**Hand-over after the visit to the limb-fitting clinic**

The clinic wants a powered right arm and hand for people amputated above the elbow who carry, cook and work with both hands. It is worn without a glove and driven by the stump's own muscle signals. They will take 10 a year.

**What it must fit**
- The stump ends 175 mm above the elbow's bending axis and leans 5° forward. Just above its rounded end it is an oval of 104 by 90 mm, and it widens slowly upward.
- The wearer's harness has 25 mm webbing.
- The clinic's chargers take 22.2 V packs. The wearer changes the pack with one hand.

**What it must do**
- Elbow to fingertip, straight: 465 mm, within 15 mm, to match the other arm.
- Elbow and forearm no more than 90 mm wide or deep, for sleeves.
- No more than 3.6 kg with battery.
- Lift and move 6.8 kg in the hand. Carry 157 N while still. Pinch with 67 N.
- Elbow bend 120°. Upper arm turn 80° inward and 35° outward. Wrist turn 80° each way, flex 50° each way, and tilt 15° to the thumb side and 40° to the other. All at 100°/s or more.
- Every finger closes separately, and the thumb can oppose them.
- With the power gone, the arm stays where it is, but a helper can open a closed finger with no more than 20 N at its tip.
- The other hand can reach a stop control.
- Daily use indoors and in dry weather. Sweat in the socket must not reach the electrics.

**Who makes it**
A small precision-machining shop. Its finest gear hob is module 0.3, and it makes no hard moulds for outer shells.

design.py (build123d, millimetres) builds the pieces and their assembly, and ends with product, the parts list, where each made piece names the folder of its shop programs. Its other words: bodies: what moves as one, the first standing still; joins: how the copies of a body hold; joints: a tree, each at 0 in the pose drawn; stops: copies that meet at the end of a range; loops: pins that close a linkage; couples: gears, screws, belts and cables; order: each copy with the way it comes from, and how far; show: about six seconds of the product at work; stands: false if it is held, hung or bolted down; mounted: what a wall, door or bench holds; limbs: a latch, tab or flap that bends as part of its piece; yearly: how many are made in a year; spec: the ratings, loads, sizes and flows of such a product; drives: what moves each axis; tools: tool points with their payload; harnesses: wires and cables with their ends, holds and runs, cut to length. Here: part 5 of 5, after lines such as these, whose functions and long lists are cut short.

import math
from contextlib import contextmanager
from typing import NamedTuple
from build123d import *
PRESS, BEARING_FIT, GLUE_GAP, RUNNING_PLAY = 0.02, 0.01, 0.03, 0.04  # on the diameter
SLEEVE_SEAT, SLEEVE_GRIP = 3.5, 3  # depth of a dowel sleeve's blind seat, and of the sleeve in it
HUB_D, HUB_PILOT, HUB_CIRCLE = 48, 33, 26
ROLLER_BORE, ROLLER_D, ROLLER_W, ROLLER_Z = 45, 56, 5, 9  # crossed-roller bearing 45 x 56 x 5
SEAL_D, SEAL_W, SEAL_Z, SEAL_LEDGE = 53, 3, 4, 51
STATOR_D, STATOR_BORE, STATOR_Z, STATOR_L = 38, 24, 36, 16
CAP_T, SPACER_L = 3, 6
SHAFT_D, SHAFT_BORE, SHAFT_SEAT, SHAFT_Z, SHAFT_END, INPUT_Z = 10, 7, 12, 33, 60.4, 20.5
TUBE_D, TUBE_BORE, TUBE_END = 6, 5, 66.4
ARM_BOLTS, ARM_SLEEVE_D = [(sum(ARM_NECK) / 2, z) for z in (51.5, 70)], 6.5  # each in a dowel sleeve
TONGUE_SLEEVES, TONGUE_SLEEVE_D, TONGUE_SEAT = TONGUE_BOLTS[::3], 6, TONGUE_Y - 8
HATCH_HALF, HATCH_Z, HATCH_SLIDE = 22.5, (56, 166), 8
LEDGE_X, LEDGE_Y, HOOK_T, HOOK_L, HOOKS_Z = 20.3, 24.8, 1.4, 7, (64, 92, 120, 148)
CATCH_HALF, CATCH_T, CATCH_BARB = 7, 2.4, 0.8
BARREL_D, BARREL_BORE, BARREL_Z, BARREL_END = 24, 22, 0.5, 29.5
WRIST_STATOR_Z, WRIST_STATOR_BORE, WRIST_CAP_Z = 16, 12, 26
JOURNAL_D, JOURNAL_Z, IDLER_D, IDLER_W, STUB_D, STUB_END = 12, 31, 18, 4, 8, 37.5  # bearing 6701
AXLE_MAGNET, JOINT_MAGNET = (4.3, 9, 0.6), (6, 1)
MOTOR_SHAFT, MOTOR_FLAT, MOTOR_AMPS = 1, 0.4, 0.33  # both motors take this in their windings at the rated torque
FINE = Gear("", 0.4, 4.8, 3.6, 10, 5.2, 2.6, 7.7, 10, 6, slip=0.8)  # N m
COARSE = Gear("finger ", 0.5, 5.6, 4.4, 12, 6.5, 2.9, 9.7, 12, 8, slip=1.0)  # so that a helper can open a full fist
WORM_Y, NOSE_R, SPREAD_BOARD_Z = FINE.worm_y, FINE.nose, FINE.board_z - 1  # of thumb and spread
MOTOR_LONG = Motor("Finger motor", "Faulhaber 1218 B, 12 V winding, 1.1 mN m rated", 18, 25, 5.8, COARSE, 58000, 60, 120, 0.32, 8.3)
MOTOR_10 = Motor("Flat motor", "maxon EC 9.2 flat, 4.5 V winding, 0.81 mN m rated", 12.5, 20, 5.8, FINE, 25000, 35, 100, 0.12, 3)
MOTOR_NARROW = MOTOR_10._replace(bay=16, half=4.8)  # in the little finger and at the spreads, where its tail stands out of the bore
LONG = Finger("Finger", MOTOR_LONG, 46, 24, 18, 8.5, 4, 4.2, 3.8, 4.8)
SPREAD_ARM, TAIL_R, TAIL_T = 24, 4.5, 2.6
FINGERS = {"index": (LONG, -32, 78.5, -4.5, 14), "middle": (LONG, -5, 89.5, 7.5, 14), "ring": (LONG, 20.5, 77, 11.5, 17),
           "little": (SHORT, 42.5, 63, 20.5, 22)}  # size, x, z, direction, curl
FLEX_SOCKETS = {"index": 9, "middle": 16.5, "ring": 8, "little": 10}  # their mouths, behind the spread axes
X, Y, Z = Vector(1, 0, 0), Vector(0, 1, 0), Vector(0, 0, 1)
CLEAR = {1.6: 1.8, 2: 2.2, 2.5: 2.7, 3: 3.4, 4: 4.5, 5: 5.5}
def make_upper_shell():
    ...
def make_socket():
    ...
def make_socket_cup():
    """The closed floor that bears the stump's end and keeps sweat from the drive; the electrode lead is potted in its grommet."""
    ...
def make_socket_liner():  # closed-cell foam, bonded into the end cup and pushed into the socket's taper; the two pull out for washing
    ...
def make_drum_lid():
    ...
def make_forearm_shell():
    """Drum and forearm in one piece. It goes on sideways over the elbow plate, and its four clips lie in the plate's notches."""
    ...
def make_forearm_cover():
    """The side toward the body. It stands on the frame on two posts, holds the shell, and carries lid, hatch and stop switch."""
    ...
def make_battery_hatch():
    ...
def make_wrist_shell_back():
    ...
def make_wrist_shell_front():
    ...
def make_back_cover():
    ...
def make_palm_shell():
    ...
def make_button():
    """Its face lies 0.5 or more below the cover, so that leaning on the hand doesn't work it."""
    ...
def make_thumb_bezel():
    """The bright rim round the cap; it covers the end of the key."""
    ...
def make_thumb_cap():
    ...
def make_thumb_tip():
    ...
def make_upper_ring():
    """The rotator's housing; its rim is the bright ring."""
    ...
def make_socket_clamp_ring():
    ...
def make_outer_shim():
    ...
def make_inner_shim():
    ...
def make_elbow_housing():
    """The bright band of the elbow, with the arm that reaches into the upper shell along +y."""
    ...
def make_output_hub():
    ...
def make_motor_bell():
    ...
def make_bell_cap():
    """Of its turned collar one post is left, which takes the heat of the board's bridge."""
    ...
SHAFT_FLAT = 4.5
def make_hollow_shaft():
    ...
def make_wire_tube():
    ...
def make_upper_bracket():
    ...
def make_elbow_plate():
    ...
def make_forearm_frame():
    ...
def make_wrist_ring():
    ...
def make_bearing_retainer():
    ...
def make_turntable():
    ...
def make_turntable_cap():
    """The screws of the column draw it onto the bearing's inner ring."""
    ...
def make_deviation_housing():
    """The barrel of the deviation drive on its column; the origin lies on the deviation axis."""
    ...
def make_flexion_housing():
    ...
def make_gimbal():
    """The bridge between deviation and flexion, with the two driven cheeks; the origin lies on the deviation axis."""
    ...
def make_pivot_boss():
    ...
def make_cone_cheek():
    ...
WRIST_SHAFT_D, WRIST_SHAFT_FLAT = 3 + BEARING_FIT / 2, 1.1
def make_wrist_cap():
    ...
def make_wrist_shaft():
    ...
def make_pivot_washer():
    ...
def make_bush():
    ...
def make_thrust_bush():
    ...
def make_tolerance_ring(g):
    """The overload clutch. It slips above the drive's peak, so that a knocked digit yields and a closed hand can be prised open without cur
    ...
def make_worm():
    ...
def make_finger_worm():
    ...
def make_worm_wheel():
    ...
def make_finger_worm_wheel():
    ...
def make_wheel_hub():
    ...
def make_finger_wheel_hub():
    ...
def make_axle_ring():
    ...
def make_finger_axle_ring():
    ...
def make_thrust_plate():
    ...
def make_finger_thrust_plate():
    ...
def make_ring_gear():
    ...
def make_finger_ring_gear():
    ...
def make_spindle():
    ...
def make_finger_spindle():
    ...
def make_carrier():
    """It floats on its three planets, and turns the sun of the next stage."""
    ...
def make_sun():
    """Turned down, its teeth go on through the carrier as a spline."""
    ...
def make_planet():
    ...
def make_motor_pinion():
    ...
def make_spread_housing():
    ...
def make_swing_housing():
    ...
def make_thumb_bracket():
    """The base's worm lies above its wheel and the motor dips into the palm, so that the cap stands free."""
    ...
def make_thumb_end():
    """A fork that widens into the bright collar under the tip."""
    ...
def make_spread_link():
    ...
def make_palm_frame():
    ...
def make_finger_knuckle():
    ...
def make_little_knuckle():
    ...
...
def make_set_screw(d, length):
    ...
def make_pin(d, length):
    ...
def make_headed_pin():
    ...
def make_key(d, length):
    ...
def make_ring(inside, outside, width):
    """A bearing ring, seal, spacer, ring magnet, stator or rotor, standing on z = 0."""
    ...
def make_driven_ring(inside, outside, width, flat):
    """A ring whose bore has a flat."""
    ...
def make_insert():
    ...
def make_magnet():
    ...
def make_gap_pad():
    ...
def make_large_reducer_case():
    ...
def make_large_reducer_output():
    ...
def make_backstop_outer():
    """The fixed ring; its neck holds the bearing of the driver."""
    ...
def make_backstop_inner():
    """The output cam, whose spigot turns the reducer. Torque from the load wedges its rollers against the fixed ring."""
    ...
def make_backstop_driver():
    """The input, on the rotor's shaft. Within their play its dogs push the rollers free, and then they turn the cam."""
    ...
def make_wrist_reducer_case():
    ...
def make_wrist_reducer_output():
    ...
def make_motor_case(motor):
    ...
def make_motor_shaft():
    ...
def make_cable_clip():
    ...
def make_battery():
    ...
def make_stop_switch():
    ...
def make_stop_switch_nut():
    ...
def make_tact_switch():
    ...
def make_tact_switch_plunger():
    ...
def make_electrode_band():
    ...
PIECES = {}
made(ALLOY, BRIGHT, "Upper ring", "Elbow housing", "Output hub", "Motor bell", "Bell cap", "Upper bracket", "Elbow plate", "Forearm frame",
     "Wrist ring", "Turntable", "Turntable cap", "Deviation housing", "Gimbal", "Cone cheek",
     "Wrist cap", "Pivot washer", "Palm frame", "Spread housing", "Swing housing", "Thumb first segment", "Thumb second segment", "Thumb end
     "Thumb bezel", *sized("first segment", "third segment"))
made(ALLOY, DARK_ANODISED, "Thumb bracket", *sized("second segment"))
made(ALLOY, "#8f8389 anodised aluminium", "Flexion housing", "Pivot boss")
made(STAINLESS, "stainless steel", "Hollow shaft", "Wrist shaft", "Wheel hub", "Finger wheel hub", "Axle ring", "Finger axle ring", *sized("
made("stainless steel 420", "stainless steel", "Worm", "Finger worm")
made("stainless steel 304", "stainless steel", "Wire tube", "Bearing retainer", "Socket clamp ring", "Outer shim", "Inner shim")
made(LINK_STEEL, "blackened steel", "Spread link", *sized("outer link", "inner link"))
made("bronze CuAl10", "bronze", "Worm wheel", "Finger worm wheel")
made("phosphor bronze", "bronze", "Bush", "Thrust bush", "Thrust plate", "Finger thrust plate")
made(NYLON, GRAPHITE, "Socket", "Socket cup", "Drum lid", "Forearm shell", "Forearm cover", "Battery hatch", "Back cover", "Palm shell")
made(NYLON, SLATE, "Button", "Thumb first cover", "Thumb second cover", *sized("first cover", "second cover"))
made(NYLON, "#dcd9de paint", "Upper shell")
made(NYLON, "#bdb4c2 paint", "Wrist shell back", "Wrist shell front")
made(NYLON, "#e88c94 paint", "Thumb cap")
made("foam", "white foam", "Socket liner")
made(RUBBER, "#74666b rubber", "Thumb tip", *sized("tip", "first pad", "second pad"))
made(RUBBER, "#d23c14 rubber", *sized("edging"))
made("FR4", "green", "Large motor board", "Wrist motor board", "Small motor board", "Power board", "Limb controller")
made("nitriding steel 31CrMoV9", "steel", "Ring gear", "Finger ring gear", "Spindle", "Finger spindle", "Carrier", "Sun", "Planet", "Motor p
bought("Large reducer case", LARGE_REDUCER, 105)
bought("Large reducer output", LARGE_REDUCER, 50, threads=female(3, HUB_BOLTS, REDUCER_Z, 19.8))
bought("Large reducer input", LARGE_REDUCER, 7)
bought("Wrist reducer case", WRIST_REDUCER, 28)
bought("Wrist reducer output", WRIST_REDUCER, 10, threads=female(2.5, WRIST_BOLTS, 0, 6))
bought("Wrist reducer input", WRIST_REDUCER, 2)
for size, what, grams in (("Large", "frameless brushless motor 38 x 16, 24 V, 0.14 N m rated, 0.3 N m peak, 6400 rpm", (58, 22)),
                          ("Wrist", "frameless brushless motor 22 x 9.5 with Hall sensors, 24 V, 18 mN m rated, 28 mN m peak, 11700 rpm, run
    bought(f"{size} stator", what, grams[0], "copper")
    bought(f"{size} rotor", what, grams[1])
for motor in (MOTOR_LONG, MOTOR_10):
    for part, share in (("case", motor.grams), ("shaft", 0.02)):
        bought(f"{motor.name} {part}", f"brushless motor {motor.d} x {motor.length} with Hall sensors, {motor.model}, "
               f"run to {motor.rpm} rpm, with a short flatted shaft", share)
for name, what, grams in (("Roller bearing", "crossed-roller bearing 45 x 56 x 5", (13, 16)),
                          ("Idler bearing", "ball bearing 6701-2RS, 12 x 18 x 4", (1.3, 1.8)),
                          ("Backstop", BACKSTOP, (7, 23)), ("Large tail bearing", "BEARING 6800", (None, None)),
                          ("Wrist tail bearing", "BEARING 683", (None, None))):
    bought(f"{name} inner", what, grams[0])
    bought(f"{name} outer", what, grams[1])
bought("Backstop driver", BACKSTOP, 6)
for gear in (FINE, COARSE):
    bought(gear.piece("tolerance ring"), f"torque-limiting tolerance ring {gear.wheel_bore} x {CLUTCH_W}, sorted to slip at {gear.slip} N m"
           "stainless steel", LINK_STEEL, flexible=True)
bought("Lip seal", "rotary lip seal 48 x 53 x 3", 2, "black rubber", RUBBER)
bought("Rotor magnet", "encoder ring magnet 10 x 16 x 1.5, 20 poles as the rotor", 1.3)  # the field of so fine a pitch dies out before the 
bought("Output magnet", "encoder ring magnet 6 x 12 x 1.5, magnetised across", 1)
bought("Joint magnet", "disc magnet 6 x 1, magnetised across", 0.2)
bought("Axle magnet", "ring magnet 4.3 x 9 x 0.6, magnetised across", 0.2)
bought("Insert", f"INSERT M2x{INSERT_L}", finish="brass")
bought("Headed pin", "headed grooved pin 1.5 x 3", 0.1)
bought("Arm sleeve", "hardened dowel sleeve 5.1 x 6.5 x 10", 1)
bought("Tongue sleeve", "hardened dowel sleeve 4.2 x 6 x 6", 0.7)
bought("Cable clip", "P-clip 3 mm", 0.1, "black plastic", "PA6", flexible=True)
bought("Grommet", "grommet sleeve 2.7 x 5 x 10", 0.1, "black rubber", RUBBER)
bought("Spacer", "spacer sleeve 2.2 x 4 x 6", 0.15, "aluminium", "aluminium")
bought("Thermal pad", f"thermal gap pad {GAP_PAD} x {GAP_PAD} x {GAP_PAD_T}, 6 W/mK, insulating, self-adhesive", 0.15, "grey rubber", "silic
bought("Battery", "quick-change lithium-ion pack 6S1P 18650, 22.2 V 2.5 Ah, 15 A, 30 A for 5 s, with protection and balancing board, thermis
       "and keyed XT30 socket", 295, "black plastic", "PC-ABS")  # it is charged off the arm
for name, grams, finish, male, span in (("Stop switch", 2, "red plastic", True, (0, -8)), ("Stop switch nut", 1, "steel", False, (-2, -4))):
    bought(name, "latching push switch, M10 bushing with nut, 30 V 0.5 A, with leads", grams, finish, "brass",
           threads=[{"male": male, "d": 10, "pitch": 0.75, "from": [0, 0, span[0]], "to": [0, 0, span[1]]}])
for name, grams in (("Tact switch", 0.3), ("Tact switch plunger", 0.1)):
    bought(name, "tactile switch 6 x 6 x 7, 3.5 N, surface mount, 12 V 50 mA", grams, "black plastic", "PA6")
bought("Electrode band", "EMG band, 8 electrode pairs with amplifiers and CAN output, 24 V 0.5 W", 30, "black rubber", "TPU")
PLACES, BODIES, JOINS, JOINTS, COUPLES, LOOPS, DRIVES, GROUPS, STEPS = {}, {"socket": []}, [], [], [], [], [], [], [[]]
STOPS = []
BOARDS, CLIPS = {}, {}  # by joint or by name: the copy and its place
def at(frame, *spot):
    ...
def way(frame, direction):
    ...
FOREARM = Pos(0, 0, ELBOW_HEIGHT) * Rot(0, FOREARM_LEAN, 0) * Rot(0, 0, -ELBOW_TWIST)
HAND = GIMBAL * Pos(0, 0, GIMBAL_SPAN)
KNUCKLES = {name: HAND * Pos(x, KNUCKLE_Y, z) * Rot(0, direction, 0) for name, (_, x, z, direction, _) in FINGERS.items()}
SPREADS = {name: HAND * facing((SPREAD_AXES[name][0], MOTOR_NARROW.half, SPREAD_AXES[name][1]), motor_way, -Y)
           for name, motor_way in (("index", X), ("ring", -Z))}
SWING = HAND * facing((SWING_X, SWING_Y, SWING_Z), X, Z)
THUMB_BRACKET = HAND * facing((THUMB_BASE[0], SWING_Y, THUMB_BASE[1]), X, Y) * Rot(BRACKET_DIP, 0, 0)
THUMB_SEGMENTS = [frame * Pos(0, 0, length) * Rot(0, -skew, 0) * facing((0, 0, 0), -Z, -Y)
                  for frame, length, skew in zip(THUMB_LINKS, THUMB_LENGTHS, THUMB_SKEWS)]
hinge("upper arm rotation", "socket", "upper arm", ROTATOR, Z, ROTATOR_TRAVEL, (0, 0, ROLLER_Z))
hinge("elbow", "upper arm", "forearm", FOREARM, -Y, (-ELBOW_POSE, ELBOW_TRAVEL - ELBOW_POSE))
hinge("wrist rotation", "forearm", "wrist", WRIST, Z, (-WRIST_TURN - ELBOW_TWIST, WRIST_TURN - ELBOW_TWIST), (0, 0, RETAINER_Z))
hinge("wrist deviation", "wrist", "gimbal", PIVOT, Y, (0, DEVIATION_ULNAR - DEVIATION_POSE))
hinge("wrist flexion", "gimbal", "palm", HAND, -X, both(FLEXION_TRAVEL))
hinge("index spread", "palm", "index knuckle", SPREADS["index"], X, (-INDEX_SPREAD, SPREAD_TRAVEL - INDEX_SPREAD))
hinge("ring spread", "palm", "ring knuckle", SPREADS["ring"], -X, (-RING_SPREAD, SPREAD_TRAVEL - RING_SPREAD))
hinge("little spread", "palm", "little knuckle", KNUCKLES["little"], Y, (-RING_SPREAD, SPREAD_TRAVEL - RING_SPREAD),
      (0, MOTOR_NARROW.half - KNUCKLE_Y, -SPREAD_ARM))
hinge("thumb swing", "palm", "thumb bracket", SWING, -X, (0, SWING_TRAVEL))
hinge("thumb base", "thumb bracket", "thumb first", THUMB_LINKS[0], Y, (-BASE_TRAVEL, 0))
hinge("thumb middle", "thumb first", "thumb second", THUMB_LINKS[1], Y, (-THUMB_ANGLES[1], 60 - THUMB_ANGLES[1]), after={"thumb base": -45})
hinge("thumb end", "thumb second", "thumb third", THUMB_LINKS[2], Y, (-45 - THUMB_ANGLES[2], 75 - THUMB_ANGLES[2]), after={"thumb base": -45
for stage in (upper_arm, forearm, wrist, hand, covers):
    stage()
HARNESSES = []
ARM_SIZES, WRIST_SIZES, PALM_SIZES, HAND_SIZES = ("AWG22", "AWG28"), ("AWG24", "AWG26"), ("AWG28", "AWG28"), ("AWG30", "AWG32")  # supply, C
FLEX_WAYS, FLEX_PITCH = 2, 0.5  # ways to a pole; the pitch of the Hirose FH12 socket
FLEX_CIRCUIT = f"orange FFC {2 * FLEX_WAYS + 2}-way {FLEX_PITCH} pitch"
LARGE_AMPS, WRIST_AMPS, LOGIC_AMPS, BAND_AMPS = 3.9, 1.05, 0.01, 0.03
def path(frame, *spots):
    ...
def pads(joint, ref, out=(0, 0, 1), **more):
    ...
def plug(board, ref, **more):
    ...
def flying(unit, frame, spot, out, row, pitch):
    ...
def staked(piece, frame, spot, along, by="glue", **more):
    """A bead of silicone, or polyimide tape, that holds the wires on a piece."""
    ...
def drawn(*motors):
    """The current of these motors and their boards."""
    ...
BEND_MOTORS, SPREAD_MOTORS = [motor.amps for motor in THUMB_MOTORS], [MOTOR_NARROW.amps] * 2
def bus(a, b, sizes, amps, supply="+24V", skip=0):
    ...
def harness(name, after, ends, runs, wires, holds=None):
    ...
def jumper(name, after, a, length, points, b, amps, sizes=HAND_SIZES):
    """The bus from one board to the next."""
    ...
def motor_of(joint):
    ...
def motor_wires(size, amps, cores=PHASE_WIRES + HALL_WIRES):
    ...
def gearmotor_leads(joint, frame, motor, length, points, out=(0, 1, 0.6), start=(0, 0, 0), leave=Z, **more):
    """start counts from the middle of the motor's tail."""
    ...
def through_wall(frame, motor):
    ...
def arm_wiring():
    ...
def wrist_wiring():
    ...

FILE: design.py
def hand_wiring():
    controller = "Limb controller-1"
    for k, (name, behind) in enumerate(FLEX_SOCKETS.items(), 1):
        f, joint, mouth = FINGERS[name][0], f"{name} base", -SPREAD_ARM - behind
        first, nose = KNUCKLES[name] * Rot(-FINGERS[name][4], 0, 0), f.motor.gear.nose
        if f is LONG:
            gearmotor_leads(joint, first, f.motor, 29, through_wall(first, f.motor), cover="braid")
        else:
            gearmotor_leads(joint, first, f.motor, 11, through_wall(first, f.motor)[2:], start=(0, -5, -0.3), leave=Z * 0.5 - Y, cover="braid")
        roll = path(KNUCKLES[name], (0, -5.1, mouth - 5), (0, -8.4, mouth - 8.5), (0, -11.7, mouth - 5), (0, -11.5, -26), (0, -8.5, -18.5),
                    (0, -8.3, -12), (0, -8.2, -5))  # the loop rolls as the finger curls
        HARNESSES.append({"name": f"{name.capitalize()} flexible circuit", "after": controller,
                          "ends": {"a": plug("Limb controller", f"J{k}", keyed="by place"),
                                   "b": pads(joint, "J1", (0, -0.8, 1), after=BOARDS[joint][0])},
                          "holds": {"nose": staked(BODIES[f"{name} first"][0], first * Rot(-20, 0, 0), (0, -nose - 0.1, 0), Z, "tape",
                                                   row=way(first, X), after=BOARDS[joint][0])},
                          "runs": [["a", behind + 54, *roll, "nose", nose + 4, "b"]],
                          "cables": [{"kind": FLEX_CIRCUIT, "d": 0.1, "from": "a", "to": "b", "amps": drawn(f.motor.amps) / FLEX_WAYS}]})
    for name, frame in SPREADS.items():
        gearmotor_leads(f"{name} spread", frame, MOTOR_NARROW, 10,
                        path(frame, (-7.6, WORM_Y, MOTOR_NARROW.tail), (-9.6, WORM_Y + 0.4, MOTOR_NARROW.mouth + 0.5)),
                        start=(-5, 0, -0.5), leave=Z * 0.3 - X, row=-Y)
    (one, two), first, second = THUMB_SEGMENTS, BOARDS["thumb middle"][0], BOARDS["thumb end"][0]
    for joint, frame in (("thumb middle", one), ("thumb end", two)):  # folded over the rim
        gearmotor_leads(joint, frame, MOTOR_10, 9.5, path(frame, (0, -2.8, 22.8), (0, -4, 21.3)), start=(0, -5, -1), leave=Z * 0.2 - Y)
    gearmotor_leads("thumb swing", SWING, MOTOR_10, 40, path(HAND, (2, 12, 30.5), (9, 15, 29), (18, 12, 26.5), (22.5, 7, 26)), (0, 0, 1))
    jumper("Ring spread bus", BOARDS["thumb swing"][0], pads("thumb swing", "J2"), 31,
           path(HAND, (23, 9, 29.5), (15, 15.8, 31), (8, 16, 32)), pads("ring spread", "J2"), drawn(*SPREAD_MOTORS))
    jumper("Index spread bus", BOARDS["ring spread"][0], pads("ring spread", "J3"), 36,
           path(HAND, (11.5, 15.6, 37), (8, 15.4, 46), (-2, 15.4, 47.5), (-8, 15.4, 46)), pads("index spread", "J2"), drawn(MOTOR_NARROW.amps))
    harness("Palm bus", controller,
            {"a": plug("Limb controller", "J5"), "flexion": pads("wrist flexion", "J2"), "thumb": pads("thumb base", "J3"),
             "swing": pads("thumb swing", "J3")},
            [["a", 19, *path(HAND, (3, 9, 27.8), (1.5, 12, 25.5)), "flexion"],
             ["a", 39, *path(HAND, (9, 8, 27), (14, 10.5, 24.5), (22, 9, 20), (32, 7, 16)), "thumb"],
             ["a", 22, *path(HAND, (11, 9, 28.5), (17.5, 7.5, 28.4)), "swing"]],
            bus("a", "thumb", PALM_SIZES, drawn(*BEND_MOTORS), "FUSED5>+24V")
            + bus("a", "swing", PALM_SIZES, drawn(MOTOR_10.amps, *SPREAD_MOTORS), "FUSED6>+24V", 4)
            + bus("a", "flexion", PALM_SIZES, drawn(WRIST_AMPS), "FUSED7>+24V", 8))
    harness("Thumb", BOARDS["thumb base"][0],
            {"a": pads("thumb base", "J2"), "driver": pads("thumb base", "J4"), "b": pads("thumb middle", "J2", (-0.15, 1, 0.6), after=first),
             "motor": flying(motor_of("thumb base"), THUMB_BRACKET, (4.75, WORM_Y - 1.6, MOTOR_10.tail - 1), X, Z, 0.3)},
            [["a", 19, *path(HAND, (28.5, 9, 16.5)), "y"], ["driver", 20, *path(HAND, (30, 9, 17.8)), "y"],
             {"via": ["y", 29, *path(HAND, (10, 12.5, 20), (3, 9.5, 23)), "palm", 32,
                      *path(HAND, (-12.5, 16, 22), (-17, 19.3, 19), (-21, 22, 14)), "post", 31,
                      *path(HAND, (-30, 23, 3.5), (-37, 23.6, 5.5), (-41.5, 23.9, 12)), "segment"], "cover": "braid"},
             ["segment", 16, *path(one, (-8.6, -1.6, 26), (-6, -3.6, 24.6), (-3.2, -3.4, 23.4)), "b"],
             ["post", 17, *path(HAND, (-27, 25, 2), (-24.5, 26.5, 2)), "motor"]],
            bus("a", "b", HAND_SIZES, drawn(*BEND_MOTORS[1:])) + motor_wires("AWG32 silicone", MOTOR_AMPS),
            {"y": {"at": at(HAND, 21, 13.5, 18), "along": way(HAND, X)}, "palm": staked("Swing housing-1", HAND, (-4, 11, 23.4), X - Y * 0.5),
             "post": staked("Thumb bracket-1", HAND, (-25.5, 22.7, 6), Z + X * 0.7),
             "segment": staked("Thumb first segment-1", one, (-8.9, 2, 30.5), Z + Y * 0.65, after=first)})
    harness("Thumb end bus", "@thumb second",
            {"a": pads("thumb middle", "J3", (0, -1, 0.9), after=first), "b": pads("thumb end", "J2", (-0.6, 1, 0.75), after=second)},
            [["a", 6.2, "first"], {"via": ["first", 24, *path(one, (3, -4.8, 8), (1.5, -8, 4), (-3, -9, 1.5)), "second"], "cover": "braid"},
             ["second", 5, "b"]],
            bus("a", "b", HAND_SIZES, drawn(BEND_MOTORS[2])),
            {"first": staked(first, one, (2.2, -4.7, 14.5), Z, after=first),
             "second": staked("Thumb second segment-1", two, (-4.1, -4.9, 24.7), Vector(-0.2, -0.8, 1), after=second)})


for wiring in (arm_wiring, wrist_wiring, hand_wiring):
    wiring()


def copies(piece, shape):
    return [place * shape for place in PLACES[piece]]


if __name__ == "__main__":
    assembly = Compound(children=[
        *copies("Upper ring", make_upper_ring()),  # Upper ring
        *copies("Elbow housing", make_elbow_housing()),  # Elbow housing
        *copies("Output hub", make_output_hub()),  # Output hub
        *copies("Motor bell", make_motor_bell()),  # Motor bell
        *copies("Bell cap", make_bell_cap()),  # Bell cap

        *copies("Upper bracket", make_upper_bracket()),  # Upper bracket
        *copies("Elbow plate", make_elbow_plate()),  # Elbow plate
        *copies("Forearm frame", make_forearm_frame()),  # Forearm frame
        *copies("Wrist ring", make_wrist_ring()),  # Wrist ring
        *copies("Turntable", make_turntable()),  # Turntable
        *copies("Turntable cap", make_turntable_cap()),  # Turntable cap
        *copies("Deviation housing", make_deviation_housing()),  # Deviation housing
        *copies("Gimbal", make_gimbal()),  # Gimbal
        *copies("Cone cheek", make_cone_cheek()),  # Cone cheek
        *copies("Wrist cap", make_wrist_cap()),  # Wrist cap
        *copies("Pivot washer", make_pivot_washer()),  # Pivot washer
        *copies("Palm frame", make_palm_frame()),  # Palm frame
        *copies("Spread housing", make_spread_housing()),  # Spread housing
        *copies("Swing housing", make_swing_housing()),  # Swing housing
        *copies("Thumb first segment", make_thumb_first_segment()),  # Thumb first segment
        *copies("Thumb second segment", make_thumb_second_segment()),  # Thumb second segment
        *copies("Thumb end", make_thumb_end()),  # Thumb end
        *copies("Finger first segment", make_finger_first_segment()),  # Finger first segment
        *copies("Finger third segment", make_finger_third_segment()),  # Finger third segment
        *copies("Little first segment", make_little_first_segment()),  # Little first segment
        *copies("Little third segment", make_little_third_segment()),  # Little third segment
        *copies("Thumb bracket", make_thumb_bracket()),  # Thumb bracket
        *copies("Finger second segment", make_finger_second_segment()),  # Finger second segment
        *copies("Little second segment", make_little_second_segment()),  # Little second segment
        *copies("Flexion housing", make_flexion_housing()),  # Flexion housing
        *copies("Pivot boss", make_pivot_boss()),  # Pivot boss
        *copies("Hollow shaft", make_hollow_shaft()),  # Hollow shaft
        *copies("Wrist shaft", make_wrist_shaft()),  # Wrist shaft
        *copies("Finger knuckle", make_finger_knuckle()),  # Finger knuckle
        *copies("Little knuckle", make_little_knuckle()),  # Little knuckle
        *copies("Worm", make_worm()),  # Worm
        *copies("Worm wheel", make_worm_wheel()),  # Worm wheel
        *copies("Finger worm", make_finger_worm()),  # Finger worm
        *copies("Finger worm wheel", make_finger_worm_wheel()),  # Finger worm wheel
        *copies("Wheel hub", make_wheel_hub()),  # Wheel hub
        *copies("Finger wheel hub", make_finger_wheel_hub()),  # Finger wheel hub
        *copies("Axle ring", make_axle_ring()),  # Axle ring
        *copies("Finger axle ring", make_finger_axle_ring()),  # Finger axle ring
        *copies("Outer shim", make_outer_shim()),  # Outer shim
        *copies("Inner shim", make_inner_shim()),  # Inner shim
        *copies("Wire tube", make_wire_tube()),  # Wire tube
        *copies("Bearing retainer", make_bearing_retainer()),  # Bearing retainer
        *copies("Socket clamp ring", make_socket_clamp_ring()),  # Socket clamp ring
        *copies("Spread link", make_spread_link()),  # Spread link
        *copies("Finger outer link", make_finger_outer_link()),  # Finger outer link
        *copies("Finger inner link", make_finger_inner_link()),  # Finger inner link
        *copies("Little outer link", make_little_outer_link()),  # Little outer link
        *copies("Little inner link", make_little_inner_link()),  # Little inner link
        *copies("Bush", make_bush()),  # Bush
        *copies("Thrust bush", make_thrust_bush()),  # Thrust bush
        *copies("Thrust plate", make_thrust_plate()),  # Thrust plate
        *copies("Finger thrust plate", make_finger_thrust_plate()),  # Finger thrust plate
        *copies("Ring gear", make_ring_gear()),  # Ring gear
        *copies("Finger ring gear", make_finger_ring_gear()),  # Finger ring gear
        *copies("Spindle", make_spindle()),  # Spindle
        *copies("Finger spindle", make_finger_spindle()),  # Finger spindle
        *copies("Carrier", make_carrier()),  # Carrier
        *copies("Sun", make_sun()),  # Sun
        *copies("Planet", make_planet()),  # Planet
        *copies("Motor pinion", make_motor_pinion()),  # Motor pinion
        *copies("Socket", make_socket()),  # Socket
        *copies("Forearm cover", make_forearm_cover()),  # Forearm cover
        *copies("Drum lid", make_drum_lid()),  # Drum lid
        *copies("Forearm shell", make_forearm_shell()),  # Forearm shell
        *copies("Battery hatch", make_battery_hatch()),  # Battery hatch
        *copies("Back cover", make_back_cover()),  # Back cover
        *copies("Palm shell", make_palm_shell()),  # Palm shell
        *copies("Button", make_button()),  # Button
        *copies("Thumb first cover", make_thumb_first_cover()),  # Thumb first cover
        *copies("Thumb second cover", make_thumb_second_cover()),  # Thumb second cover
        *copies("Finger first cover", make_finger_first_cover()),  # Finger first cover
        *copies("Finger second cover", make_finger_second_cover()),  # Finger second cover
        *copies("Little first cover", make_little_first_cover()),  # Little first cover
        *copies("Little second cover", make_little_second_cover()),  # Little second cover
        *copies("Upper shell", make_upper_shell()),  # Upper shell
        *copies("Wrist shell back", make_wrist_shell_back()),  # Wrist shell back
        *copies("Wrist shell front", make_wrist_shell_front()),  # Wrist shell front
        *copies("Thumb cap", make_thumb_cap()),  # Thumb cap
        *copies("Thumb bezel", make_thumb_bezel()),  # Thumb bezel
        *copies("Socket cup", make_socket_cup()),  # Socket cup
        *copies("Socket liner", make_socket_liner()),  # Socket liner
        *copies("Thumb tip", make_thumb_tip()),  # Thumb tip
        *copies("Finger tip", make_finger_tip()),  # Finger tip
        *copies("Finger first pad", make_finger_first_pad()),  # Finger first pad
        *copies("Finger second pad", make_finger_second_pad()),  # Finger second pad
        *copies("Little tip", make_little_tip()),  # Little tip
        *copies("Little first pad", make_little_first_pad()),  # Little first pad
        *copies("Little second pad", make_little_second_pad()),  # Little second pad
        *copies("Finger edging", make_finger_edging()),  # Finger edging
        *copies("Little edging", make_little_edging()),  # Little edging
        *copies("Large motor board", make_large_motor_board()),  # Large motor board
        *copies("Wrist motor board", make_wrist_motor_board()),  # Wrist motor board
        *copies("Small motor board", make_small_motor_board()),  # Small motor board
        *copies("Power board", make_power_board()),  # Power board
        *copies("Limb controller", make_limb_controller()),  # Limb controller
        *copies("Large reducer case", make_large_reducer_case()),  # Large reducer case
        *copies("Large reducer output", make_large_reducer_output()),  # Large reducer output
        *copies("Large reducer input", make_driven_ring(SHAFT_D, 16.5, 8.5, SHAFT_FLAT)),  # Large reducer input
        *copies("Wrist reducer case", make_wrist_reducer_case()),  # Wrist reducer case
        *copies("Wrist reducer output", make_wrist_reducer_output()),  # Wrist reducer output
        *copies("Wrist reducer input", make_driven_ring(3, 7, 8.5, WRIST_SHAFT_FLAT)),  # Wrist reducer input
        *copies("Large stator", make_ring(STATOR_BORE, STATOR_D - 0.04, STATOR_L)),  # Large stator
        *copies("Large rotor", make_ring(SHAFT_SEAT + 0.04, STATOR_BORE - 0.8, STATOR_L - 4)),  # Large rotor
        *copies("Wrist stator", make_ring(WRIST_STATOR_BORE, BARREL_BORE - 0.04, 9.5)),  # Wrist stator
        *copies("Wrist rotor", make_ring(5.04, WRIST_STATOR_BORE - 0.6, 8)),  # Wrist rotor
        *copies("Finger motor case", make_motor_case(MOTOR_LONG)),  # Finger motor case
        *copies("Finger motor shaft", make_motor_shaft()),  # Finger motor shaft
        *copies("Flat motor case", make_motor_case(MOTOR_10)),  # Flat motor case
        *copies("Flat motor shaft", make_motor_shaft()),  # Flat motor shaft
        *copies("Roller bearing inner", make_ring(ROLLER_BORE, 50.4, ROLLER_W)),  # Roller bearing inner
        *copies("Roller bearing outer", make_ring(50.5, ROLLER_D, ROLLER_W)),  # Roller bearing outer
        *copies("Idler bearing inner", make_ring(JOURNAL_D, 14.4, IDLER_W)),  # Idler bearing inner
        *copies("Idler bearing outer", make_ring(14.5, IDLER_D, IDLER_W)),  # Idler bearing outer
        *copies("Tolerance ring", make_tolerance_ring(FINE)),  # Tolerance ring
        *copies("Finger tolerance ring", make_tolerance_ring(COARSE)),  # Finger tolerance ring
        *copies("Backstop inner", make_backstop_inner()),  # Backstop inner
        *copies("Backstop outer", make_backstop_outer()),  # Backstop outer
        *copies("Backstop driver", make_backstop_driver()),  # Backstop driver
        *copies("Large tail bearing inner", make_ring(10, 12.88, 5)),  # Large tail bearing inner
        *copies("Large tail bearing outer", make_ring(13.3, 19, 5)),  # Large tail bearing outer
        *copies("Wrist tail bearing inner", make_ring(3, 4.28, 3)),  # Wrist tail bearing inner
        *copies("Wrist tail bearing outer", make_ring(4.6, 7, 3)),  # Wrist tail bearing outer
        *copies("Lip seal", make_ring(HUB_D - 0.4, SEAL_D + 0.2, SEAL_W)),  # Lip seal
        *copies("Rotor magnet", make_ring(SHAFT_D + 0.04, 16, 1.5)),  # Rotor magnet
        *copies("Output magnet", make_ring(TUBE_D + 0.04, 12, 1.5)),  # Output magnet
        *copies("Joint magnet", make_magnet()),  # Joint magnet
        *copies("Axle magnet", make_ring(*AXLE_MAGNET)),  # Axle magnet
        *copies("Insert", make_insert()),  # Insert
        *copies("Headed pin", make_headed_pin()),  # Headed pin
        *copies("Arm sleeve", make_ring(5.1, ARM_SLEEVE_D + PRESS, 10)),  # Arm sleeve
        *copies("Tongue sleeve", make_ring(4.2, TONGUE_SLEEVE_D + PRESS, 2 * SLEEVE_GRIP)),  # Tongue sleeve
        *copies("Cable clip", make_cable_clip()),  # Cable clip
        *copies("Grommet", make_ring(2.7, 4.96, 10)),  # Grommet
        *copies("Spacer", make_ring(CLEAR[2], 4, SPACER_L)),  # Spacer
        *copies("Thermal pad", make_gap_pad()),  # Thermal pad
        *copies("Battery", make_battery()),  # Battery
        *copies("Stop switch", make_stop_switch()),  # Stop switch
        *copies("Stop switch nut", make_stop_switch_nut()),  # Stop switch nut
        *copies("Tact switch", make_tact_switch()),  # Tact switch
        *copies("Tact switch plunger", make_tact_switch_plunger()),  # Tact switch plunger
        *copies("Electrode band", make_electrode_band()),  # Electrode band
        *copies("Button screw 3x8", make_button_screw(3, 8)),  # Button screw 3x8
        *copies("Button screw 4x8", make_button_screw(4, 8)),  # Button screw 4x8
        *copies("Cap screw 2x6", make_cap_screw(2, 6)),  # Cap screw 2x6
        *copies("Cap screw 2x12", make_cap_screw(2, 12)),  # Cap screw 2x12
        *copies("Cap screw 2x16", make_cap_screw(2, 16)),  # Cap screw 2x16
        *copies("Cap screw 2.5x6", make_cap_screw(2.5, 6)),  # Cap screw 2.5x6
        *copies("Cap screw 2.5x8", make_cap_screw(2.5, 8)),  # Cap screw 2.5x8
        *copies("Cap screw 2.5x12", make_cap_screw(2.5, 12)),  # Cap screw 2.5x12
        *copies("Cap screw 2.5x16", make_cap_screw(2.5, 16)),  # Cap screw 2.5x16
        *copies("Cap screw 3x8", make_cap_screw(3, 8)),  # Cap screw 3x8
        *copies("Cap screw 3x10", make_cap_screw(3, 10)),  # Cap screw 3x10
        *copies("Cap screw 3x12", make_cap_screw(3, 12)),  # Cap screw 3x12
        *copies("Cap screw 4x10", make_cap_screw(4, 10)),  # Cap screw 4x10
        *copies("Cap screw 4x20", make_cap_screw(4, 20)),  # Cap screw 4x20
        *copies("Cap screw 5x20", make_cap_screw(5, 20)),  # Cap screw 5x20
        *copies("Countersunk screw 2x5", make_countersunk_screw(2, 5)),  # Countersunk screw 2x5
        *copies("Countersunk screw 2x6", make_countersunk_screw(2, 6)),  # Countersunk screw 2x6
        *copies("Countersunk screw 2.5x8", make_countersunk_screw(2.5, 8)),  # Countersunk screw 2.5x8
        *copies("Countersunk screw 3x8", make_countersunk_screw(3, 8)),  # Countersunk screw 3x8
        *copies("Key 3x15", make_key(3, 15)),  # Key 3x15
        *copies("Key 3x16.4", make_key(3, 16.4)),  # Key 3x16.4
        *copies("Key 3x18.4", make_key(3, 18.4)),  # Key 3x18.4
        *copies("Key 3x19", make_key(3, 19)),  # Key 3x19
        *copies("Pan screw 1.6x3", make_pan_screw(1.6, 3)),  # Pan screw 1.6x3
        *copies("Pan screw 1.6x4", make_pan_screw(1.6, 4)),  # Pan screw 1.6x4
        *copies("Pan screw 2x5", make_pan_screw(2, 5)),  # Pan screw 2x5
        *copies("Pan screw 2x12", make_pan_screw(2, 12)),  # Pan screw 2x12
        *copies("Pan screw 2x14", make_pan_screw(2, 14)),  # Pan screw 2x14
        *copies("Pan screw 2x20", make_pan_screw(2, 20)),  # Pan screw 2x20
        *copies("Pin 1.5x3", make_pin(1.5, 3)),  # Pin 1.5x3
        *copies("Pin 1.5x6", make_pin(1.5, 6)),  # Pin 1.5x6
        *copies("Pin 1.5x8", make_pin(1.5, 8)),  # Pin 1.5x8
        *copies("Pin 1.5x12", make_pin(1.5, 12)),  # Pin 1.5x12
        *copies("Pin 1.5x14", make_pin(1.5, 14)),  # Pin 1.5x14
        *copies("Pin 2x4", make_pin(2, 4)),  # Pin 2x4
        *copies("Pin 2x6", make_pin(2, 6)),  # Pin 2x6
        *copies("Pin 2x9", make_pin(2, 9)),  # Pin 2x9
        *copies("Pin 2x11", make_pin(2, 11)),  # Pin 2x11
        *copies("Pin 2x14", make_pin(2, 14)),  # Pin 2x14
        *copies("Pin 4x10", make_pin(4, 10)),  # Pin 4x10
        *copies("Pin 5x14", make_pin(5, 14)),  # Pin 5x14
        *copies("Set screw 2x2", make_set_screw(2, 2)),  # Set screw 2x2
        *copies("Set screw 2x2.5", make_set_screw(2, 2.5)),  # Set screw 2x2.5
        *copies("Tapping screw 1.6x8", make_tapping_screw(1.6, 8)),  # Tapping screw 1.6x8
    ])


def pose(seconds, arm=(0, 0), hand=(0, 0, 0), spread=(0, 0), curl=None, thumb=(0, 0, 0, 0)):
    joints = ("upper arm rotation", "elbow", "wrist rotation", "wrist deviation", "wrist flexion", "index spread", "ring spread", "thumb swing",
              "thumb base", "thumb middle", "thumb end")
    curls = {f"{name} base": 0 if curl is None else curl - FINGERS[name][4] for name in FINGERS}
    return {"move": {**dict(zip(joints, (*arm, *hand, *spread, *thumb))), **curls}, "seconds": seconds}


GRIP = {"on": "Palm frame-1", "at": at(HAND, 0, 30, 50)}

product = {
    "name": "Modular bionic arm and hand",
    "yearly": 10,
    "pieces": PIECES,
    "bodies": BODIES,
    "joins": JOINS,
    "joints": JOINTS,
    "stops": STOPS,
    "limbs": [{"name": "hatch catch", "of": "Forearm cover-1", "at": at(FOREARM, 1 - LEDGE_X, 28.5, HATCH_Z[1]), "axis": way(FOREARM, -Z),
               "box": [[1 - LEDGE_X, LEDGE_Y, HATCH_Z[1]], [CATCH_HALF + 1, 40, HATCH_Z[1] + HATCH_SLIDE - 0.5]], "range": [0, 4]}],
    "loops": LOOPS,
    "couples": COUPLES,
    "drives": DRIVES,
    "tools": [{**GRIP, "payload_kg": 6.8}],
    "harnesses": HARNESSES,
    "order": GROUPS + STEPS[0],
    "stands": False,
    "mounted": ["Socket-1"],  # worn on a stump and a harness, not bolted down
    "spec": {
        "grams": 3000,
        "volts": 22.2,
        "loads": [{**GRIP, "newtons": 157, "way": [0, 0, -1]}, {**GRIP, "newtons": 157, "way": way(FOREARM, X)},
                  {**GRIP, "newtons": 67, "way": way(FOREARM, Y)}],
    },
    "show": [
        pose(1.3, (-20, -50), (-30, 25, -20), (6, 14), 2, (45, -45, -15, -20)),
        pose(0.7, (-20, -50), (-30, 25, -30), (-6, 0), 8, (85, -45, -15, 0)),
        pose(0.6, (-20, -50), (-30, 25, -30), (-6, 0), 42, (85, -42, 0, 20)),
        pose(1.6, (25, 15), (60, 45, 35), (-6, 0), 42, (85, -42, 0, 20)),
        pose(1.4, (0, -30), (-90, 20, 0), (-6, 0), 42, (85, -42, 0, 20)),
        pose(0.7, (0, -30), (-90, 20, 0), (0, 8), 5, (45, -30, 0, 0)),
        pose(0.9),
    ],
}
